Hand-over after visits to three laboratories that separate lipoproteins and virus particles. All three own our tabletop ultracentrifuge but only have fixed-angle rotors, which smear their density gradients. They want a swinging-bucket rotor: four sealed buckets that hang at rest and swing out level in the run.

**What goes in.** Each bucket takes one thin-wall tube, 13 x 51 mm, 5 mL. Liquids go up to 1.2 g/mL. The chamber is evacuated, so each bucket must hold 1 bar inside, at rest and at speed.

**Performance.** The drive's top speed is 50,000 rpm. They need at least 240,000 g at the bottom of the tube, for 1,000 runs, which is about five years' work.

**Fit.** Parts in motion must stay within a 215 mm circle and 135 mm above the underside of the rotor's foot. Nothing may hang below that underside. Our drive hub needs a 12 mm bore, 23 mm deep from the underside, opening to a 20 mm conical mouth. It grips the bore by friction. The overspeed sensor reads two 2 x 4 mm magnets, opposite each other at 13.7 mm radius in the underside.

**Mass.** No more than 2.0 kg loaded. The chamber's guard is proven to IEC 61010-2-020 up to that mass, and this rotor will need its own disruption test.

**Handling.** Staff hang and remove the buckets with gloved hands, without tools. They wash everything in mild detergent, wipe it with 70% ethanol and autoclave it at 121 °C.

**Business.** 300 rotors a year. Works cost should stay under 2,800 euros for a rotor with its four buckets. Above that, the customers would share a large floor-standing machine instead.

**Design reasoning**

**How far out, and how heavy**

At 50,000 rpm the rotor turns at 5,236 rad/s, so ω² is 2.74 × 10⁷. To reach 240,000 g the tube's bottom must lie at least 86 mm from the axis. I put it at 95.8 mm, which gives 268,000 g. With 1 mm of bucket floor the sweep is 2 × 96.8 = 193.6 mm, inside the 215 mm circle.

The body's life is short at that speed, so I give up the surplus: the rotor's limit, set in the centrifuge's controller, is 47,500 rpm. Inside the tube's 0.35 mm wall, 95.45 mm out, that is still 240,800 g, with a tenth less load. The sums below stay at 50,000 rpm, which the drive can reach if the limit is set wrongly.

A bucket with its cap, tube and dense liquid comes to about 50 g, centred 57.5 mm out when level. It pulls with 0.050 × 0.0575 × 2.74 × 10⁷ = 79 kN. Everything else follows from that number.

The first idea is to carry the bucket on its pivot. Two journals would share 79 kN in shear. Even in titanium, loaded right to yield, each must be about 10 mm thick, and each needs some 9 mm of bearing length in aluminium. With four stations at my pivot radius, only about 2 mm of metal would be left between the corners of neighbouring grooves. So the pivot only hangs and guides the bucket. At speed, a collar on the bucket lands on a seat in the body, which takes the whole load.

**Landing the collar only when level**

The collar has to stay clear of the seat while it swings, then move out and land. A bar loose in a slot would let it out before the bucket is level, and it would scrape round the seat. I therefore hang each bucket on a preloaded spring. The wire is 0.6 mm, the mean coil 2.8 mm, with five active coils: 70,000 × 0.6⁴ / (8 × 2.8³ × 5) = 10.3 N/mm. Fitted 0.95 mm short of its free length, it holds 9.8 N, twenty times the bucket's weight. The collar lands after 0.6 mm, at 16 N. That is reached near 700 rpm, with the bucket within 2 degrees of level.

Collar and seat are both bands of a sphere of 31.2 mm radius, so the gap stays nearly even as the collar swings in. The seat falls away at its inner edge and lower ends, where the load would crowd.

The spring could sit in the body, but it would leave a cavity to wash and another notch in the most stressed part. It goes in the cap instead, inside a small hanger. A stop screw across the cap pushes on the spring, and a loose dowel across the hanger's lower end holds the spring's other end. The hanger's slots allow 1.2 mm, twice what the seat needs.

**Hooks that work by hand**

Each hanger carries a cross bar, 29.5 mm long with 4 mm journals, which drops into two open cradles in the pocket walls. The cradle's outer wall wraps the journal to 10 degrees above its centre and leans inward, so outward pull cannot lift the bar out. A 45 degree ramp and a sloping roof funnel the bar over the lip. The cradle is open behind, so a skew bar does not bind.

At speed the bar still carries itself and the hanger: 2.2 g at 26.5 mm gives 1.6 kN, and the hanger with its contents adds 1.3 kN. I make both light: the hanger in 7075 aluminium, the bar in titanium, tapering from 5.48 mm in the hanger's eye to the journals. Bending at the middle is about 11.5 N m over 15.5 mm³, less the pin hole, or 740 MPa. The proof spin at 52,500 rpm makes that 820, against a yield of 880. This is too close for an estimated moment: the bar must be worked out in full before release, and thickened if it would yield.

**The body, which yields**

Four pulls of 79 kN act on a dome 130 mm across. In titanium the body alone would weigh about 2.2 kg, over the limit for the whole rotor, and a titanium forging with these pockets would also take too much of the 2,800 euros. In 7075-T6 it weighs about 1.4 kg. I choose aluminium and accept what comes with it: I estimate peaks near 900 MPa at the arches and cheek roots, about twice the yield of the forging.

So each rotor is spun once at 52,500 rpm to take its set, then tested for cracks, gauged and balanced again. The worst stretch lies in the plane of rotation, across the grain of thick bar. The blank is therefore upset forged, so that the grain runs outward. It is a plain disc, 137 x 74 mm, thin enough to harden through. It is turned, then milled on five axes, with the pockets open from below and the spigot, seats and hooks finished in one set-up.

A body in one piece with its stem would need a blank some 120 mm tall, mostly cut away, and the stem would stand in the way of the tools that reach the hooks. The stem is a separate turned part, centred on a 12.7 mm spigot by a 0.01 mm press and held by an M4 screw from the drive hole. It is 7075 too, so the fit does not change in the autoclave. At 17.5 mm it clears the hanging collars by 1 mm.

**Bucket, cap and seal**

Liquid at 1.2 g/mL presses on the bucket's floor with ½ × 1,200 × 2.74 × 10⁷ × (0.0958² − 0.0475²) = 114 MPa. Where the floor's curve begins it is still 94 MPa, and there the barrel's wall is 1.17 mm: 94 × 6.6 / 1.17 = 530 MPa round the bore, above the 503 MPa yield of 7075. The buckets are titanium grade 5, turned from bar at 1,200 a year, with a 13.2 mm bore and a ball-milled floor. The caps are 7075, turned, with an M19 x 0.75 thread.

At speed the O-ring weighs about 160 N and sinks outward, which would open a face seal under the cap. I squeeze it radially instead, between the cap's 16.7 mm nose and a 19.1 mm groove: a 1.5 mm cord in 1.2 mm, 20%. The nose stops metal to metal on the bucket's land, so the cap's weight does not hang on the thread. The hanger's bore is blind, which leaves this ring as the only seal.

Screws, pins, PEEK washers, O-rings, magnets and tubes are bought in standard sizes.

**Putting it together**

The stem is pressed on, screwed and locked, and the magnets are glued in. The bar goes through the hanger's eye and is pinned, then the spring and its dowel go in. With the washer on, the hanger enters the cap, and the stop screw rides over the spring's end. Buckets, and caps, are matched within 0.01 g. O-ring, tube and cap follow, the body and stem are balanced together, and the full buckets are hung for the proof spin.

**Check against the brief**

- Acceleration: met, 240,800 g at 47,500 rpm, for the first 250 runs.
- Life: missed. I estimate that cracks start after about 1,100 runs at 50,000 rpm, which would allow 250 there. How much the lower load at 47,500 rpm adds is not worked out, so I still allow only 250, and then 1,000 at 45,000 rpm, which gives 216,000 g. Those 1,000 have no life sum behind them yet, and need one. Cycling in a spin pit must confirm even this before release. To give the 1,000 runs, the arches and cheek roots must be strengthened within the 0.3 kg in hand until a new life estimate allows them all at 47,500 rpm; the rotor so changed is the one to cycle.
- Tubes: met, four, with 0.2 mm of play.
- Space: met, 193.6 mm swept and 118.5 mm high. A hanging bucket ends 2.8 mm above the underside, and 1.6 mm above it if tugged down.
- Hub bore and magnets: met, to the sizes given.
- Mass: met, 1.65 kg, under 1.7 with liquid.
- Disruption test: to be tested.
- 1 bar seal, at rest and at speed: to be tested.
- Washing, ethanol and autoclave: to be tested. The O-rings are EPDM, since nitrile would harden in repeated steam, and are autoclaved with the rest, with the buckets open. Their grease is silicone, as mineral grease swells EPDM. Bleach and metal brushes are barred because they ruin the anodising.
- Hanging and removing by hand, without tools: to be tested. With quite dry journals, a half-hooked bucket may stay up, crooked. They must be greased after every wash, and each bucket looked at and rocked up level by hand before a run. Trials with degreased journals must show that no half-hooked bucket gets past this.
- Works cost: not costed. The forging, machining, proof spin and crack test must be priced against the 2,800 euros before release.

The other weak spots are local yielding at the seat's lower ends and at the inner edge of the bucket's land, and the hanger's eye and the bucket's barrel, which I estimate to be close to their yield. All four stay open: they must be worked out at 52,500 rpm, with a tenth more load, and the eye and barrel thickened, or the seat and land widened, where they do not hold.

The model below does not yet have this change:

- The stronger arches and cheek roots: no release without them.

design.py (build123d, millimetres) builds the pieces and their assembly, and ends with product, the parts list, where each made piece names the folder of its shop programs. Its other words: bodies: what moves as one, the first standing still; joins: how the copies of a body hold; joints: a tree, each at 0 in the pose drawn; stops: copies that meet at the end of a range; springs: their two ends; order: each copy with the way it comes from, and how far; show: about six seconds of the product at work; prop: only held or worked on; part_of: the larger machine; yearly: how many are made in a year; spec: the ratings, loads, sizes and flows of such a product.

FILE: design.py
"""Swinging-bucket ultracentrifuge rotor, 4 x 5 mL, 47,500 rpm."""
import math

from build123d import *


STATIONS, R_MAX, RPM = 4, 95.8, 47500  # the controller's limit; the drive can reach 50,000, and the loads are worked out there
PROOF_RPM = 52500  # each rotor is spun once at this speed; its arches, cheeks and collars take their set, and are elastic from then on
MATCH = 0.01  # grams within which the buckets, and the caps, of one rotor agree
ANGLES = [i * 360 / STATIONS - 90 for i in range(STATIONS)]
PIVOT_R, PIVOT_Z = 26.5, 72.5
SEAT_GAP = 0.6  # the spring gives this much before the collar lands on its seat
SEAT_R, SEAT_OUT, SEAT_IN = 31.2, 31.5, 22.5  # the collar is a band of a sphere about the bar, between these angles
SEAT_KNEE, SEAT_EASE = 24.5, 2  # the seat shares that sphere, but falls away at its edge and its lower ends, where the load would crowd
SEAT_X = PIVOT_R + SEAT_GAP

# Body; heights stand on the foot
BODY_R, TOP_Z, SKIRT_Z, SKIRT_R, HUB_Z, HUB_R = 65, 118.5, 56.5, 57.5, 62, 26
CROWN_R, CROWN_SLOPE, SHOULDER_R = 11.5, 9, 22
FLUTE_R, FLUTE_DEPTH, FLUTE_EDGE = 22, 8.5, 3
SLOT_W, SLOT_FLARE, POCKET_R, CEILING_Z = 22.2, 4.5, 14.6, 81.5
RECESS_R, RECESS_D, RECESS_SLOPE, APEX_R, APEX_ROUND = 34.2, 40.4, 26, 45.2, 10
CHEEK_R, CHEEK_D, CHEEK_ROUND = 53.8, 37, 6
ROOT_R, ROOT_D, ROOT_ROUND = 46.5, 37.6, 4.4
HEADROOM_W, HEADROOM_Z = 12, 86.5
HOOK_IN, HOOK_TOP, HOOK_SPAN, HOOK_ROUND = 23.5, 79.5, 30, 1.5  # hooks for the cross bar, in round-cornered grooves
CRADLE_R, WRAP, BACK = 2.05, 10, 55  # the cradle wraps the journal's outer side and is open behind, so that a skew bar can't bind
LIP_Z, RAMP, ROOF_R, ROOF, ENTRY_R = 75.7, 45, 31, 25, 44  # ramp and roof funnel the bar over the lip
SPIGOT_D, SPIGOT_Z = 12.7, 47.5
SPIGOT_PRESS = 0.01  # a light fit that only centres the stem
TAP_DRILL, TAP_DRILL_DEPTH, TAP_DEPTH = 3.3, 15, 11

# Stem
STEM_D, STEM_TOP, FOOT_D, FOOT_H, FLANGE_D, FLANGE_Z, SOCKET_Z = 17.5, 56.6, 33, 9, 29, 59.3, 46
DRIVE_D, DRIVE_DEPTH, CONE_Z, CONE_D, LEAD_Z, LEAD_D = 12, 23, 5.4, 18.6, 2.6, 20  # for the centrifuge's own drive hub
SCREW_D, SCREW_L, SCREW_Z, SCREW_CLEAR, SCREW_RECESS = 4, 25, 31, 4.5, 7.5  # ISO 4762 M4
MAGNET_R, MAGNET_HOLE, MAGNET_DEPTH = 13.7, 2.1, 4.3
MAGNET_D, MAGNET_L = 2, 4  # read by the centrifuge's overspeed sensor

# Bucket; from here on, heights hang from the cross bar's axis
TUBE_D, TUBE_L, TUBE_WALL = 13, 51, 0.35  # thin-wall ultracentrifuge tube 13 x 51
BORE_D, FLOOR_Z = 13.2, SEAT_X - R_MAX
NECK_D, MOUTH_Z, NECK_Z = 21.2, -15.4, -20.7
COLLAR_D, COLLAR_TOP = 33.4, -23.6
BARREL_D, NOSE_D, NOSE_Z, TIP_D, TIP_Z = 16, 15.5, -64.8, 6.4, -69.7
THREAD_D, PITCH, LAND_Z = 19, 0.75, -19.9  # M19 x 0.75; the cap stops on the land, above the liquid
RING_ID, RING_CORD, NOSE_H = 16.5, 1.5, 1.8  # O-ring 16.5 x 1.5 on the land, round the cap's nose; at speed its weight wedges it tighter
PLUG_D, PLUG_LEAD, PLUG_SLOPE = 16.7, 0.6, 30  # the nose enters the ring on a lead-in, and squeezes it 20% against the groove's wall
THREAD_Z, GLAND_D = LAND_Z + NOSE_H, THREAD_D + 0.1

# Cap and its sprung hanger
BOSS_D, CAP_TOP, GRIP_TOP, GRIP_Z, WAIST_D = 14.7, -4.3, -11.3, -13.8, 15.4
KNURLS, KNURL_DEPTH = 80, 0.25
GUIDE_D, GUIDE_Z, CUP_D, CUP_Z = 5.3, -16.4, 13.6, -17.2  # blind bores for the hanger and for the tube's dry rim
FLARE_D, FLARE_Z = 6.8, -13.6  # the guide widens upward, so that the hanger can lean as the seat gives
STOP_D, STOP_L, STOP_Z, STOP_X, STOP_CLEAR, STOP_SPOT = 2, 14, -6.5, 7, 2.2, 4.2  # pan head screw ISO 7045 M2
STOP_THREAD_X = STOP_X - 0.8  # the cap is tapped from here on; the screw's run-out lies clear
WASHER_D, WASHER_T = 10, 1  # washer M5
HEAD_D, HEAD_W, HEAD_Z, EYE_D, SHANK_D = 10, 7.8, CAP_TOP + WASHER_T, 5.5, 5.2
SHANK_Z, WELL_D, STROKE, PLAY = -16.1, 3.6, 1.2, 0.1  # spring well, and the stop screw's travel in its slot
PIN_D, BAR_PIN_L, PIN_SINK = 1.5, 10, 2.8  # coiled spring pin ISO 8750 that keeps the bar centred
END_PIN_L, END_PIN_Z, END_HOLE = 5, -14.6, 1.55  # loose dowel ISO 2338 under the spring, shut in by the cap
BAR_D, BAR_L, BELLY_L, JOURNAL_D, JOURNAL_L = EYE_D - 0.02, 29.5, 6, 4, 4.5  # the bar is thickest inside the eye
SPRING_D, WIRE, COILS, SPRING_FREE = 3.4, 0.6, 5, 7.3  # it holds a bucket off its seat until it is within 2 degrees of level
SPRING_Z = END_PIN_Z + PIN_D / 2
SPRING_L = STOP_Z - STOP_D / 2 - SPRING_Z
WELL_Z = SPRING_Z + SPRING_L + 0.15  # the well's end holds the spring down for the screw's tip to ride over


def tan(degrees):
    return math.tan(math.radians(degrees))


def cos(degrees):
    return math.cos(math.radians(degrees))


def on_seat(d, angle):
    """The point at diameter d on the seat's tangent at that angle: radius, and height below the bar."""
    return d / 2, d / 2 * tan(angle) - SEAT_R / cos(angle)


def band(inner):
    """The rounded corner that gives the seat's sphere from SEAT_OUT in to that angle."""
    d = 2 * SEAT_R * (1 / cos(SEAT_OUT) - 1 / cos(inner)) / (tan(SEAT_OUT) - tan(inner))
    return *on_seat(d, SEAT_OUT), SEAT_R


def on_cradle(side, lean, z):
    """The point at height z on the cradle's outer (1) or inner (-1) wall, which leans inward."""
    return PIVOT_R + side * CRADLE_R / cos(lean) - (z - CRADLE_Z - CRADLE_R) * tan(lean), z


# Outlines: (radius, height), or (radius, half-width) for RECESS, and a third number where the corner is rounded
SPIGOT_R = (SPIGOT_D + SPIGOT_PRESS) / 2
BODY_TOP = [(0, TOP_Z), (CROWN_R, TOP_Z), (BODY_R, TOP_Z - (BODY_R - CROWN_R) * tan(CROWN_SLOPE), SHOULDER_R)]
BODY_UNDER = [(BODY_R, SKIRT_Z, 2), (SKIRT_R, SKIRT_Z), (HUB_R, HUB_Z, 40), (SPIGOT_R, HUB_Z, 1),
              (SPIGOT_R, SPIGOT_Z + 1.5), (SPIGOT_R - 1, SPIGOT_Z), (0, SPIGOT_Z)]
SEAT_EDGE = on_seat(SLOT_W + 0.8, SEAT_KNEE)
SEAT = [(0, SEAT_X - ROOT_R), (ROOT_D / 2, SEAT_X - ROOT_R), (*on_seat(ROOT_D, SEAT_OUT), ROOT_ROUND), band(SEAT_KNEE),
        (*SEAT_EDGE, 1.5), (SEAT_EDGE[0] - 1, SEAT_EDGE[1] - 2), (0, SEAT_EDGE[1] - 2)]
RECESS = [(RECESS_R, 0), (RECESS_R, RECESS_D / 2 - (APEX_R - RECESS_R) * tan(RECESS_SLOPE), 9), (APEX_R, RECESS_D / 2, APEX_ROUND),
          (CHEEK_R, CHEEK_D / 2, CHEEK_ROUND), (CHEEK_R, SLOT_W / 2), (BODY_R + 0.2, SLOT_W / 2, SLOT_FLARE),
          (BODY_R + 0.2, SLOT_W), (BODY_R + 2, SLOT_W), (BODY_R + 2, 0)]
JOURNAL_R = JOURNAL_D / 2
CRADLE_Z = PIVOT_Z - JOURNAL_R
HEEL, TOE, LIP = on_cradle(-1, BACK, CRADLE_Z), on_cradle(1, WRAP, CRADLE_Z), on_cradle(1, WRAP, LIP_Z)
HOOK = [(*on_cradle(1, WRAP, CRADLE_Z - (TOE[0] - HEEL[0]) / (tan(BACK) - tan(WRAP))), CRADLE_R), (*LIP, 0.4),
        (ENTRY_R, LIP_Z - (ENTRY_R - LIP[0]) * tan(RAMP)), (ENTRY_R, HOOK_TOP + (ENTRY_R - ROOF_R) * tan(ROOF), 3), (ROOF_R, HOOK_TOP, 5),
        (HOOK_IN, HOOK_TOP, JOURNAL_R), (HOOK_IN, CRADLE_Z + (HEEL[0] - HOOK_IN) / tan(BACK), 3)]

STEM_FOOT = [(FOOT_D / 2, 0, 0.4), (FOOT_D / 2, FOOT_H, 0.4), (STEM_D / 2, FOOT_H, 1)]
STEM_FLANGE = [(STEM_D / 2, STEM_TOP, 2.5), (FLANGE_D / 2, FLANGE_Z, 2), (FLANGE_D / 2, HUB_Z)]
SOCKET = [(SPIGOT_D / 2 + 1.5, HUB_Z), (SPIGOT_D / 2, HUB_Z - 1.5), (SPIGOT_D / 2, SOCKET_Z)]
DRIVE_HOLE = [(DRIVE_D / 2, DRIVE_DEPTH), (DRIVE_D / 2, CONE_Z), (CONE_D / 2, LEAD_Z), (LEAD_D / 2, 0)]

BUCKET_NECK = [(NECK_D / 2, MOUTH_Z, 0.3), (NECK_D / 2, NECK_Z, 0.8), (COLLAR_D / 2, COLLAR_TOP, 0.5)]
BUCKET_BARREL = [(*on_seat(COLLAR_D, SEAT_OUT), 0.5), band(SEAT_IN), (*on_seat(BARREL_D, SEAT_IN), 6),
                 (NOSE_D / 2, NOSE_Z, 6), (TIP_D / 2, TIP_Z, 2), (0, TIP_Z)]
BUCKET_MOUTH = [(THREAD_D / 2 + 0.1, MOUTH_Z), (THREAD_D / 2, MOUTH_Z - 0.1), (THREAD_D / 2, THREAD_Z), (GLAND_D / 2, THREAD_Z), (GLAND_D / 2, LAND_Z, 0.5)]
LEAD_IN = [(BORE_D / 2 + 0.2, LAND_Z), (BORE_D / 2, LAND_Z - 0.5)]

CAP_HEAD = [(BOSS_D / 2, CAP_TOP, 0.5), (BOSS_D / 2, GRIP_TOP, 0.6), (NECK_D / 2, GRIP_TOP, 0.3)]
CAP_WAIST = [(NECK_D / 2, GRIP_Z), (WAIST_D / 2, GRIP_Z), (WAIST_D / 2, MOUTH_Z), (THREAD_D / 2, MOUTH_Z)]
CAP_NOSE = [(THREAD_D / 2, THREAD_Z + 0.5), (THREAD_D / 2 - 0.5, THREAD_Z), (PLUG_D / 2, THREAD_Z),
            (PLUG_D / 2, LAND_Z + PLUG_LEAD, 0.5), (PLUG_D / 2 - PLUG_LEAD * tan(PLUG_SLOPE), LAND_Z, 0.2)]
CUP = [(CUP_D / 2 + 0.1, LAND_Z), (CUP_D / 2, LAND_Z + 0.5), (CUP_D / 2, CUP_Z)]
GUIDE = [(FLARE_D / 2, CAP_TOP), (GUIDE_D / 2, FLARE_Z), (GUIDE_D / 2, GUIDE_Z)]

HANGER = [(0, HEAD_W / 2), (HEAD_D / 2, HEAD_W / 2), (HEAD_D / 2, HEAD_Z), (SHANK_D / 2, HEAD_Z),
          (SHANK_D / 2, SHANK_Z + 0.2), (SHANK_D / 2 - 0.2, SHANK_Z), (0, SHANK_Z)]
BAR_HALF = [(BAR_D / 2, BELLY_L / 2), (JOURNAL_R, BAR_L / 2 - JOURNAL_L), (JOURNAL_R, BAR_L / 2, HOOK_ROUND), (0, BAR_L / 2)]


def outline(corners):
    with BuildSketch() as sketch:
        with BuildLine():
            Polyline(*[c[:2] for c in corners], close=True)
        make_face()
        for x, y, radius in (c for c in corners if len(c) == 3):
            fillet(sketch.vertices().sort_by_distance((x, y))[0], radius)
    return sketch.sketch


def fluted_plan():
    with BuildSketch() as plan:
        Circle(BODY_R)
        with PolarLocations(BODY_R - FLUTE_DEPTH + FLUTE_R, STATIONS, 180 / STATIONS):
            Circle(FLUTE_R, mode=Mode.SUBTRACT)
        fillet(plan.vertices().filter_by(lambda v: abs(v.Y) > 1), FLUTE_EDGE)
    return plan.sketch


def hook_grooves():
    with BuildPart() as grooves:
        with BuildSketch(Plane.XZ):
            add(outline(HOOK))
        extrude(amount=HOOK_SPAN / 2, both=True)
        fillet(grooves.faces().filter_by(Axis.Y).edges(), HOOK_ROUND)
    return grooves.part


def bucket_room():
    """What is milled from the body at the station on +x."""
    with BuildPart() as room:
        with BuildSketch(Plane.XY.offset(SPIGOT_Z)):  # bay for the cap
            with Locations(((POCKET_R + SKIRT_R) / 2, 0)):
                SlotOverall(SKIRT_R - POCKET_R, SLOT_W)
        extrude(amount=CEILING_Z - SPIGOT_Z)
        fillet(room.edges().group_by(Axis.Z)[-1], 2)
        level, radial = Plane.XY.offset(PIVOT_Z), Axis((0, 0, PIVOT_Z), (1, 0, 0))
        with BuildSketch(level):  # collar recess and arch, open below
            add(outline(RECESS))
        revolve(axis=radial, revolution_arc=180)
        with BuildSketch(level):
            add(outline(RECESS))
            mirror(about=Plane.XZ)
        extrude(amount=SPIGOT_Z - PIVOT_Z)
        seated = Plane((SEAT_X, 0, PIVOT_Z), x_dir=(0, 1, 0))
        with BuildSketch(seated):  # the seat
            add(outline(SEAT))
        revolve(axis=radial, revolution_arc=180)
        with BuildSketch(seated):  # it runs on, undercut, in the cheeks below the bucket's axis
            add(outline(SEAT))
            mirror(about=Plane.YZ)
        revolve(axis=Axis((SEAT_X - SEAT_EASE, 0, PIVOT_Z), seated.x_dir), revolution_arc=35)
        trough = Plane.XY.offset(HEADROOM_Z - HEADROOM_W / 2)
        with BuildSketch(trough):  # room for the hanger's head while it is hooked in
            with Locations(((PIVOT_R + ENTRY_R) / 2, 0)):
                SlotCenterToCenter(ENTRY_R - PIVOT_R, HEADROOM_W)
            split(bisect_by=Plane.XZ)
        revolve(axis=Axis(trough.origin, trough.x_dir))
        add(hook_grooves())
    return room.part


def make_body():
    with BuildPart() as body:
        with BuildSketch(Plane.XZ):
            add(outline(BODY_TOP + BODY_UNDER))
        revolve(axis=Axis.Z)
        extrude(fluted_plan(), TOP_Z + 1, mode=Mode.INTERSECT)
        for angle in ANGLES:
            add(bucket_room(), rotation=(0, 0, angle), mode=Mode.SUBTRACT)
        with Locations(Plane.YX.offset(-SPIGOT_Z)):
            Hole(SCREW_D / 2, TAP_DEPTH)
            Hole(TAP_DRILL / 2, TAP_DRILL_DEPTH)
    return body.part


def make_stem():
    with BuildPart() as stem:
        with BuildSketch(Plane.XZ):
            add(outline(STEM_FOOT + STEM_FLANGE + SOCKET + [(0, SOCKET_Z), (0, DRIVE_DEPTH)] + DRIVE_HOLE))
        revolve(axis=Axis.Z)
        with Locations(Plane.YX):
            CounterBoreHole(SCREW_CLEAR / 2, SCREW_RECESS / 2, SCREW_Z)
            with PolarLocations(MAGNET_R, 2):
                Hole(MAGNET_HOLE / 2, MAGNET_DEPTH)
    return stem.part


def make_bucket():
    with BuildPart() as bucket:
        with BuildSketch(Plane.XZ):
            add(outline(BUCKET_NECK + BUCKET_BARREL + (BUCKET_MOUTH + LEAD_IN + [(0, LEAD_IN[1][1])])[::-1]))
            with Locations((0, FLOOR_Z + TUBE_L)):
                SlotOverall(2 * TUBE_L, BORE_D, rotation=90, mode=Mode.SUBTRACT)
        revolve(axis=Axis.Z)
    return bucket.part


def make_cap():
    with BuildPart() as cap:
        with BuildSketch(Plane.XZ):
            add(outline(CAP_HEAD + CAP_WAIST + CAP_NOSE + CUP + [(0, CUP_Z), (0, GUIDE_Z)] + GUIDE[::-1]))
        revolve(axis=Axis.Z)
        with BuildSketch(Plane.XY.offset(GRIP_Z)):  # straight knurl
            with PolarLocations(NECK_D / 2, KNURLS):
                RegularPolygon(KNURL_DEPTH, 4)
        extrude(amount=GRIP_TOP - GRIP_Z, mode=Mode.SUBTRACT)
        with Locations(Plane.YZ.offset(BOSS_D / 2) * Pos(0, STOP_Z)):  # both walls are tapped in line, and carry the stop screw at speed
            CounterBoreHole(STOP_CLEAR / 2, STOP_SPOT / 2, BOSS_D / 2 - STOP_X, BOSS_D / 2 - STOP_THREAD_X)
            Hole(STOP_D / 2)
    return cap.part


def make_hanger():
    with BuildPart() as hanger:
        with BuildSketch(Plane.XZ):
            add(outline(HANGER))
        revolve(axis=Axis.Z)
        with BuildSketch(Plane.YZ):  # round head, pin holes and slot
            with Locations((0, SHANK_Z)):
                SlotCenterToCenter(-2 * SHANK_Z, HEAD_W, rotation=90)
            Circle(PIN_D / 2, mode=Mode.SUBTRACT)
            with Locations((0, END_PIN_Z)):
                Circle(END_HOLE / 2, mode=Mode.SUBTRACT)
            with Locations((0, STOP_Z + PLAY - STROKE / 2)):
                SlotCenterToCenter(STROKE, STOP_D + 2 * PLAY, rotation=90, mode=Mode.SUBTRACT)
        extrude(amount=HEAD_D, both=True, mode=Mode.INTERSECT)
        with Locations(Plane.XZ):
            Hole(EYE_D / 2)
        with Locations(Plane.YZ.offset(HEAD_D / 2)):
            CounterSinkHole(PIN_D / 2, PIN_SINK / 2, counter_sink_angle=90)
        with Locations((0, 0, SHANK_Z)):
            Hole(WELL_D / 2, WELL_Z - SHANK_Z)
    return hanger.part


def make_cross_bar():
    with BuildPart() as bar:
        with BuildSketch(Plane.XZ):
            add(outline([(0, 0), (BAR_D / 2, 0)] + BAR_HALF))
            mirror(about=Plane.XZ)
        revolve(axis=Axis.Z)
        with Locations(Plane.YZ):
            Hole((PIN_D + PLAY) / 2)
    return bar.part


def make_ring(outer, inner, length):
    with BuildPart() as ring:
        with BuildSketch():
            Circle(outer / 2)
            Circle(inner / 2, mode=Mode.SUBTRACT)
        extrude(amount=length)
    return ring.part


def make_spring():
    return make_ring(SPRING_D, SPRING_D - 2 * WIRE, SPRING_L)


def make_tube():
    with BuildPart() as tube:
        with BuildSketch(Plane.XZ):
            with Locations((0, TUBE_L)):
                SlotOverall(2 * TUBE_L, TUBE_D, rotation=90)
                SlotOverall(2 * (TUBE_L - TUBE_WALL), TUBE_D - 2 * TUBE_WALL, rotation=90, mode=Mode.SUBTRACT)
            Rectangle(TUBE_D, TUBE_L, align=Align.MIN, mode=Mode.INTERSECT)
        revolve(axis=Axis.Z)
    return tube.part


def make_pin(d, length):
    with BuildPart() as pin:
        Cylinder(d / 2, length, align=(Align.CENTER, Align.CENTER, Align.MIN))
        chamfer(pin.edges().filter_by(GeomType.CIRCLE), d / 10)
    return pin.part


def make_spring_pin(d, length):
    return make_ring(d, 0.6 * d, length)


def make_screw(head_d=7, head_h=4, key=3, socket=2.2):
    with BuildPart() as screw:
        with BuildSketch(Plane.XZ):
            add(outline([(0, head_h), (head_d / 2, head_h, 0.4), (head_d / 2, 0), (SCREW_D / 2, 0), (SCREW_D / 2, -SCREW_L, 0.4), (0, -SCREW_L)]))
        revolve(axis=Axis.Z)
        with BuildSketch(Plane.XY.offset(head_h)):
            RegularPolygon(key / 2, 6, major_radius=False)
        extrude(amount=-socket, mode=Mode.SUBTRACT)
    return screw.part


def make_stop_screw(head_d=4, head_h=1.6, cross=2, wing=0.5):
    with BuildPart() as screw:
        with BuildSketch(Plane.XZ):
            add(outline([(0, head_h), (head_d / 2, head_h, 0.9), (head_d / 2, 0), (STOP_D / 2, 0), (STOP_D / 2, -STOP_L, 0.3), (0, -STOP_L)]))
        revolve(axis=Axis.Z)
        with BuildSketch(Plane.XY.offset(head_h)):
            Rectangle(cross, wing)
            Rectangle(wing, cross)
        extrude(amount=-cross / 2, mode=Mode.SUBTRACT)
    return screw.part


def make_o_ring():
    with BuildPart() as ring:
        Torus((RING_ID + RING_CORD) / 2, RING_CORD / 2)
    return ring.part


def across(z, length):
    """The place of a pin that lies across the bucket's axis."""
    return Pos(-length / 2, 0, z) * Rot(0, 90, 0)


PLACES = [Rot(0, 0, a) * Pos(PIVOT_R, 0, PIVOT_Z) for a in ANGLES]

if __name__ == "__main__":
    bucket, cap, hanger, bar, spring = make_bucket(), make_cap(), make_hanger(), make_cross_bar(), make_spring()
    tube, o_ring, washer, magnet = make_tube(), make_o_ring(), make_ring(WASHER_D, GUIDE_D, WASHER_T), make_pin(MAGNET_D, MAGNET_L)
    stop_screw, bar_pin, end_pin = make_stop_screw(), make_spring_pin(PIN_D, BAR_PIN_L), make_pin(PIN_D, END_PIN_L)
    assembly = Compound(children=[
        Location() * make_body(),  # Body-1
        Location() * make_stem(),  # Stem-1
        Pos(0, 0, SCREW_Z) * Rot(180, 0, 0) * make_screw(),  # Stem screw-1
        *[Pos(0, y, MAGNET_DEPTH - MAGNET_L) * magnet for y in (-MAGNET_R, MAGNET_R)],  # Magnet
        *[p * bucket for p in PLACES],  # Bucket
        *[p * cap for p in PLACES],  # Cap
        *[p * hanger for p in PLACES],  # Hanger
        *[p * Rot(90, 0, 0) * bar for p in PLACES],  # Cross bar
        *[p * Pos(0, 0, CAP_TOP) * washer for p in PLACES],  # Washer
        *[p * Pos(0, 0, SPRING_Z) * spring for p in PLACES],  # Spring
        *[p * Pos(STOP_X, 0, STOP_Z) * Rot(0, 90, 0) * stop_screw for p in PLACES],  # Stop screw
        *[p * across(0, BAR_PIN_L) * bar_pin for p in PLACES],  # Bar pin
        *[p * across(END_PIN_Z, END_PIN_L) * end_pin for p in PLACES],  # End pin
        *[p * Pos(0, 0, LAND_Z + RING_CORD / 2) * o_ring for p in PLACES],  # O-ring
        *[p * Pos(0, 0, FLOOR_Z) * tube for p in PLACES],  # Tube
    ])

SWING_IN, SWING_OUT, HOOK_LIFT, RAISED = -2.2, 93, 4.8, (HOOK_TOP - JOURNAL_R - PIVOT_Z) / cos(WRAP)
UNSCREWED, RING_TOUCHES = 360 * (MOUTH_Z - LAND_Z - NOSE_H) / PITCH, 360 * PLUG_LEAD / PITCH
UP, DOWN = [0, 0, 1], [0, 0, -1]

bodies = {"centrifuge": [],  # its hub, whose ring spreads in the drive hole and turns the rotor by friction, is left out
          "rotor": ["Body-1", "Stem-1", "Stem screw-1", "Magnet-1", "Magnet-2"]}
joins = [["Stem-1", "Body-1", "press"], ["Magnet-1", "Stem-1", "glue"], ["Magnet-2", "Stem-1", "glue"],
         ["Stem screw-1", "Body-1", "glue"]]  # the thread holds it, and the glue is thread locker
joints = [{"name": "spin", "type": "hinge", "on": "centrifuge", "moves": "rotor", "at": [0, 0, DRIVE_DEPTH / 2], "axis": UP, "hosted": True}]
order = [{"put": ["Body-1"]}, {"put": ["Stem-1"], "from": DOWN, "travel": 20}, {"put": ["Stem screw-1"], "from": DOWN, "travel": 60},
         {"put": ["Magnet-1", "Magnet-2"], "from": DOWN, "travel": 10}]
stops, springs = [], []
for i, place in enumerate(PLACES, 1):
    at, out, along = list(place.position), list(place.x_axis.direction), list(-place.y_axis.direction)
    up = list((place * Rot(0, -WRAP, 0)).z_axis.direction)
    bodies |= {f"hanger {i}": [f"Hanger-{i}", f"Cross bar-{i}", f"Bar pin-{i}", f"End pin-{i}"], f"cap {i}": [f"Cap-{i}", f"Stop screw-{i}", f"Washer-{i}"],
               f"bucket {i}": [f"Bucket-{i}", f"O-ring-{i}"], f"tube {i}": [f"Tube-{i}"]}
    joins += [[f"Bar pin-{i}", f"Hanger-{i}", "press"]]  # driven in, it grips by its own spring
    joints += [
        {"name": f"hook {i}", "type": "turn-slide", "on": "rotor", "moves": f"hanger {i}", "at": at, "axis": up, "about": along,
         "range": {"slide": [0, RAISED], "turn": [SWING_IN, SWING_OUT]}, "holds_by": "load"},  # once raised, the bar also slides outward over the lip and drops out
        {"name": f"seat {i}", "type": "slide", "on": f"hanger {i}", "moves": f"cap {i}", "at": at, "axis": DOWN,
         "range": [0, STROKE]},  # that of a hanging bucket; a level one lands on its seat after SEAT_GAP
        {"name": f"thread {i}", "type": "screw", "on": f"cap {i}", "moves": f"bucket {i}", "at": at, "axis": DOWN, "pitch": PITCH,
         "range": [0, UNSCREWED], "comes_out": True, "after": {f"hook {i}.slide": HOOK_LIFT}},  # unhooked, the bucket is opened in the hand or in a rack
        {"name": f"tube {i}", "type": "slide", "on": f"bucket {i}", "moves": f"tube {i}", "at": at, "axis": UP,
         "range": [0, TUBE_L], "comes_out": True, "after": {f"thread {i}": UNSCREWED}}]  # drawn with forceps, once the cap is laid aside
    stops += [{"joint": joint, "at": value, "between": [f"{piece}-{i}", other]} for joint, value, piece, other in (
        (f"hook {i}.slide", 0, "Cross bar", "Body-1"), (f"hook {i}.slide", RAISED, "Cross bar", "Body-1"),
        (f"hook {i}.turn", SWING_IN, "Bucket", "Stem-1"), (f"hook {i}.turn", SWING_OUT, "Bucket", "Body-1"),
        (f"seat {i}", 0, "Washer", f"Hanger-{i}"), (f"seat {i}", STROKE, "Stop screw", f"Hanger-{i}"), (f"thread {i}", 0, "Bucket", f"Cap-{i}"))]
    springs += [{"copy": f"Spring-{i}", "from": [f"hanger {i}", [*at[:2], PIVOT_Z + SPRING_Z]], "to": [f"cap {i}", [*at[:2], PIVOT_Z + SPRING_Z + SPRING_L]]}]
    order += [
        {"group": f"hanger {i}", "steps": [
            {"put": [f"Hanger-{i}"]}, {"put": [f"Cross bar-{i}"], "from": along, "travel": 25}, {"put": [f"Bar pin-{i}"], "from": out, "travel": 15},
            {"put": [f"Spring-{i}"], "from": DOWN, "travel": 15}, {"put": [f"End pin-{i}"], "from": out, "travel": 10}]},
        {"group": f"cap {i}", "steps": [
            {"put": [f"Cap-{i}"]}, {"put": [f"Washer-{i}"], "from": UP, "travel": 5}, {"put": [f"@hanger {i}"], "from": UP, "travel": 20},
            {"put": [f"Stop screw-{i}"], "from": out, "travel": 20}]},
        {"group": f"set {i}", "steps": [
            {"put": [f"Bucket-{i}"]}, {"put": [f"O-ring-{i}"], "from": UP, "travel": 15}, {"put": [f"Tube-{i}"], "from": UP, "travel": 60},
            {"put": [f"@cap {i}"], "from": UP, "travel": 15}]},
        {"put": [f"@set {i}"], "path": [[v * HOOK_LIFT for v in up], [v * (ENTRY_R - PIVOT_R) for v in out], [0, 0, -40]]}]


def run(spin, swing, seat):
    """One second of a run."""
    move = {"spin": spin}
    for k in range(1, STATIONS + 1):
        move |= {f"hook {k}.turn": swing, f"seat {k}": seat}
    return {"move": move, "seconds": 1, "steady": True}


def act(name, joint, grip, hold, by, curve):
    """What a hand does at the first station; grip is a copy and a place, measured from the bar."""
    copy, place = grip
    return {"act": name, "joint": joint, "from": curve[0][0], "to": curve[-1][0], "grip": copy, "at": list((PLACES[0] * Pos(place)).position),
            "hold": hold, "by": by, "curve": curve, "source": "worked"}


def carry(name, mate, grip, by, curve):
    """A move off the rotor's own joints; the curve runs over the way from the mate."""
    move = act(name, None, grip, "Body-1", by, curve)
    return {"mate": mate} | {key: value for key, value in move.items() if key not in ("joint", "hold")}


RIM, BARREL, DOME = ("Tube-1", (0, TUBE_D / 2, FLOOR_Z + TUBE_L - 1)), ("Bucket-1", (0, BARREL_D / 2, -50)), ("Body-1", (BODY_R - PIVOT_R, 0, 16))
SEAL = [["Cap-1", "Bucket-1"], ["O-ring-1", "Cap-1"], "grease"]
RAMPS, HOOK_WAY = ["weight", ["Cross bar-1", "Body-1"]], 32  # 15 up into the recess, 14 up the ramp, 3 in over the lip
SEAT_PULL, HANGER_PULL = 79000, 1270  # newtons at the drive's 50,000 rpm, with 1.2 g/ml in the tube

product = {
    "name": "Swinging-bucket ultracentrifuge rotor, 4 x 5 mL",
    "yearly": 300,
    "part_of": "tabletop ultracentrifuge",
    "pieces": {
        "Body": {"folder": "body", "material": "aluminium 7075-T6", "finish": "black anodised"},
        "Stem": {"folder": "stem", "material": "aluminium 7075-T6", "finish": "black anodised"},
        "Bucket": {"folder": "bucket", "material": "titanium grade 5", "finish": "black paint",
                   "threads": [{"male": False, "d": THREAD_D, "pitch": PITCH, "from": [0, 0, MOUTH_Z], "to": [0, 0, THREAD_Z]}]},
        "Cap": {"folder": "cap", "material": "aluminium 7075-T6", "finish": "blue anodised",
                "threads": [{"male": True, "d": THREAD_D, "pitch": PITCH, "from": [0, 0, MOUTH_Z], "to": [0, 0, LAND_Z + NOSE_H]}]},
        "Hanger": {"folder": "hanger", "material": "aluminium 7075-T6", "finish": "bright anodised aluminium"},
        "Cross bar": {"folder": "cross_bar", "material": "titanium grade 5", "finish": "polished titanium"},
        "Spring": {"folder": "spring", "material": "stainless steel 304", "finish": "stainless steel"},
        "Stem screw": {"bought": f"ISO4762 M{SCREW_D}x{SCREW_L}", "finish": "stainless steel"},
        "Magnet": {"bought": f"samarium-cobalt magnet {MAGNET_D} x {MAGNET_L}", "finish": "nickel", "grams": 0.1},
        "Washer": {"bought": f"PEEK washer M5, {GUIDE_D} x {WASHER_D} x {WASHER_T}", "material": "PEEK", "finish": "black plastic"},
        "Stop screw": {"bought": f"ISO7045 M{STOP_D}x{STOP_L}", "finish": "stainless steel"},
        "Bar pin": {"bought": f"coiled spring pin ISO 8750 {PIN_D} x {BAR_PIN_L}", "material": "stainless steel 304", "finish": "stainless steel"},
        "End pin": {"bought": f"ISO2338 {PIN_D}x{END_PIN_L}", "finish": "stainless steel"},
        "O-ring": {"bought": f"ORING {RING_ID}x{RING_CORD}", "material": "rubber EPDM"},
        "Tube": {"bought": "thin-wall ultracentrifuge tube 13 x 51, 5 mL", "material": "PP medical", "finish": "clear", "grams": 0.7, "prop": True},
    },
    "bodies": bodies, "joins": joins, "joints": joints, "stops": stops, "springs": springs, "order": order,
    "show": [run(90, 30, 0), run(360, 90, 0), run(900, 90, SEAT_GAP), run(1440, 90, 0), run(1710, 30, 0), run(1800, 0, 0)],
    "spec": {
        "size": [2 * BODY_R, 2 * BODY_R, TOP_Z], "bar": 1,
        "rpm": RPM, "rcf": 240800, "g_per_ml": 1.2, "proof_rpm": PROOF_RPM,
        "life": [{"runs": 250, "rpm": RPM}, {"runs": 1000, "rpm": 45000}],  # derated after the first, retired after the second
        "grams": 1650,  # the sum of the pieces
        "wetted": [f"Tube-{k + 1}" for k in range(STATIONS)], "meets": ["water", "ethanol", "autoclave"],
        "range_c": [2, 121],  # it runs at 25 C at most, and is autoclaved at rest, with the buckets open
        "loads": [{"in": "Bucket-1", "bar": 1140},  # at the floor at 50,000 rpm, falling to 1 bar at the seal
                  {"on": "Hanger-1", "newtons": HANGER_PULL, "way": DOWN, "at": list((PLACES[0] * Pos(0, 0, HEAD_Z)).position)}],
        "seat_newtons": SEAT_PULL,  # collar on seat, at all four stations at once
        "acts": [
            act("tube into hole", "tube 1", RIM, "Bucket-1", ["back pressure"], [[TUBE_L, 0], [TUBE_L / 2, 0.1], [0, 0.3]]),
            act("screw cap on", "thread 1", BARREL, "Cap-1", SEAL, [[UNSCREWED, 5], [RING_TOUCHES, 15], [RING_TOUCHES / 2, 90], [5, 160], [0, 450]]),
            carry("bring the bucket over the lip", "bucket rack", BARREL, RAMPS, [[0, 0.5], [HOOK_WAY / 2, 0.5], [HOOK_WAY - 3, 1.3], [HOOK_WAY, 0.5]]),
            act("bucket hang", "hook 1.slide", BARREL, "Body-1", ["weight"], [[HOOK_LIFT, -0.5], [0, -0.5]]),
            act("rock the bucket", "hook 1.turn", BARREL, "Body-1", ["weight"], [[0, 0], [30, 0.12], [60, 0.21], [90, 0.25]]),
            act("tug the bucket", "seat 1", BARREL, "Body-1", ["Spring-1"], [[0, 9.3], [STROKE, 21.7]]),
            carry("set on the hub", "centrifuge drive hub", DOME, ["weight"], [[DRIVE_DEPTH, -16.5], [0, -16.5]]),
            carry("lift", "centrifuge drive hub", DOME, ["weight"], [[0, 16.5], [DRIVE_DEPTH, 16.5]]),
            act("unhook the bucket", "hook 1.slide", BARREL, "Body-1", ["weight"], [[0, 0.5], [HOOK_LIFT, 0.5]]),
            carry("draw the bucket out", "bucket rack", BARREL, RAMPS, [[HOOK_WAY, 0.5], [HOOK_WAY - 3, -0.2], [HOOK_WAY / 2, -0.5], [0, -0.5]]),
            act("screw cap off", "thread 1", BARREL, "Cap-1", SEAL, [[0, 330], [5, 150], [RING_TOUCHES / 2, 80], [RING_TOUCHES, 15], [UNSCREWED, 5]]),
            act("tube from hole", "tube 1", RIM, "Bucket-1", ["suction"], [[0, 1], [3, 0.3], [TUBE_L, 0.1]]),
        ]},
}
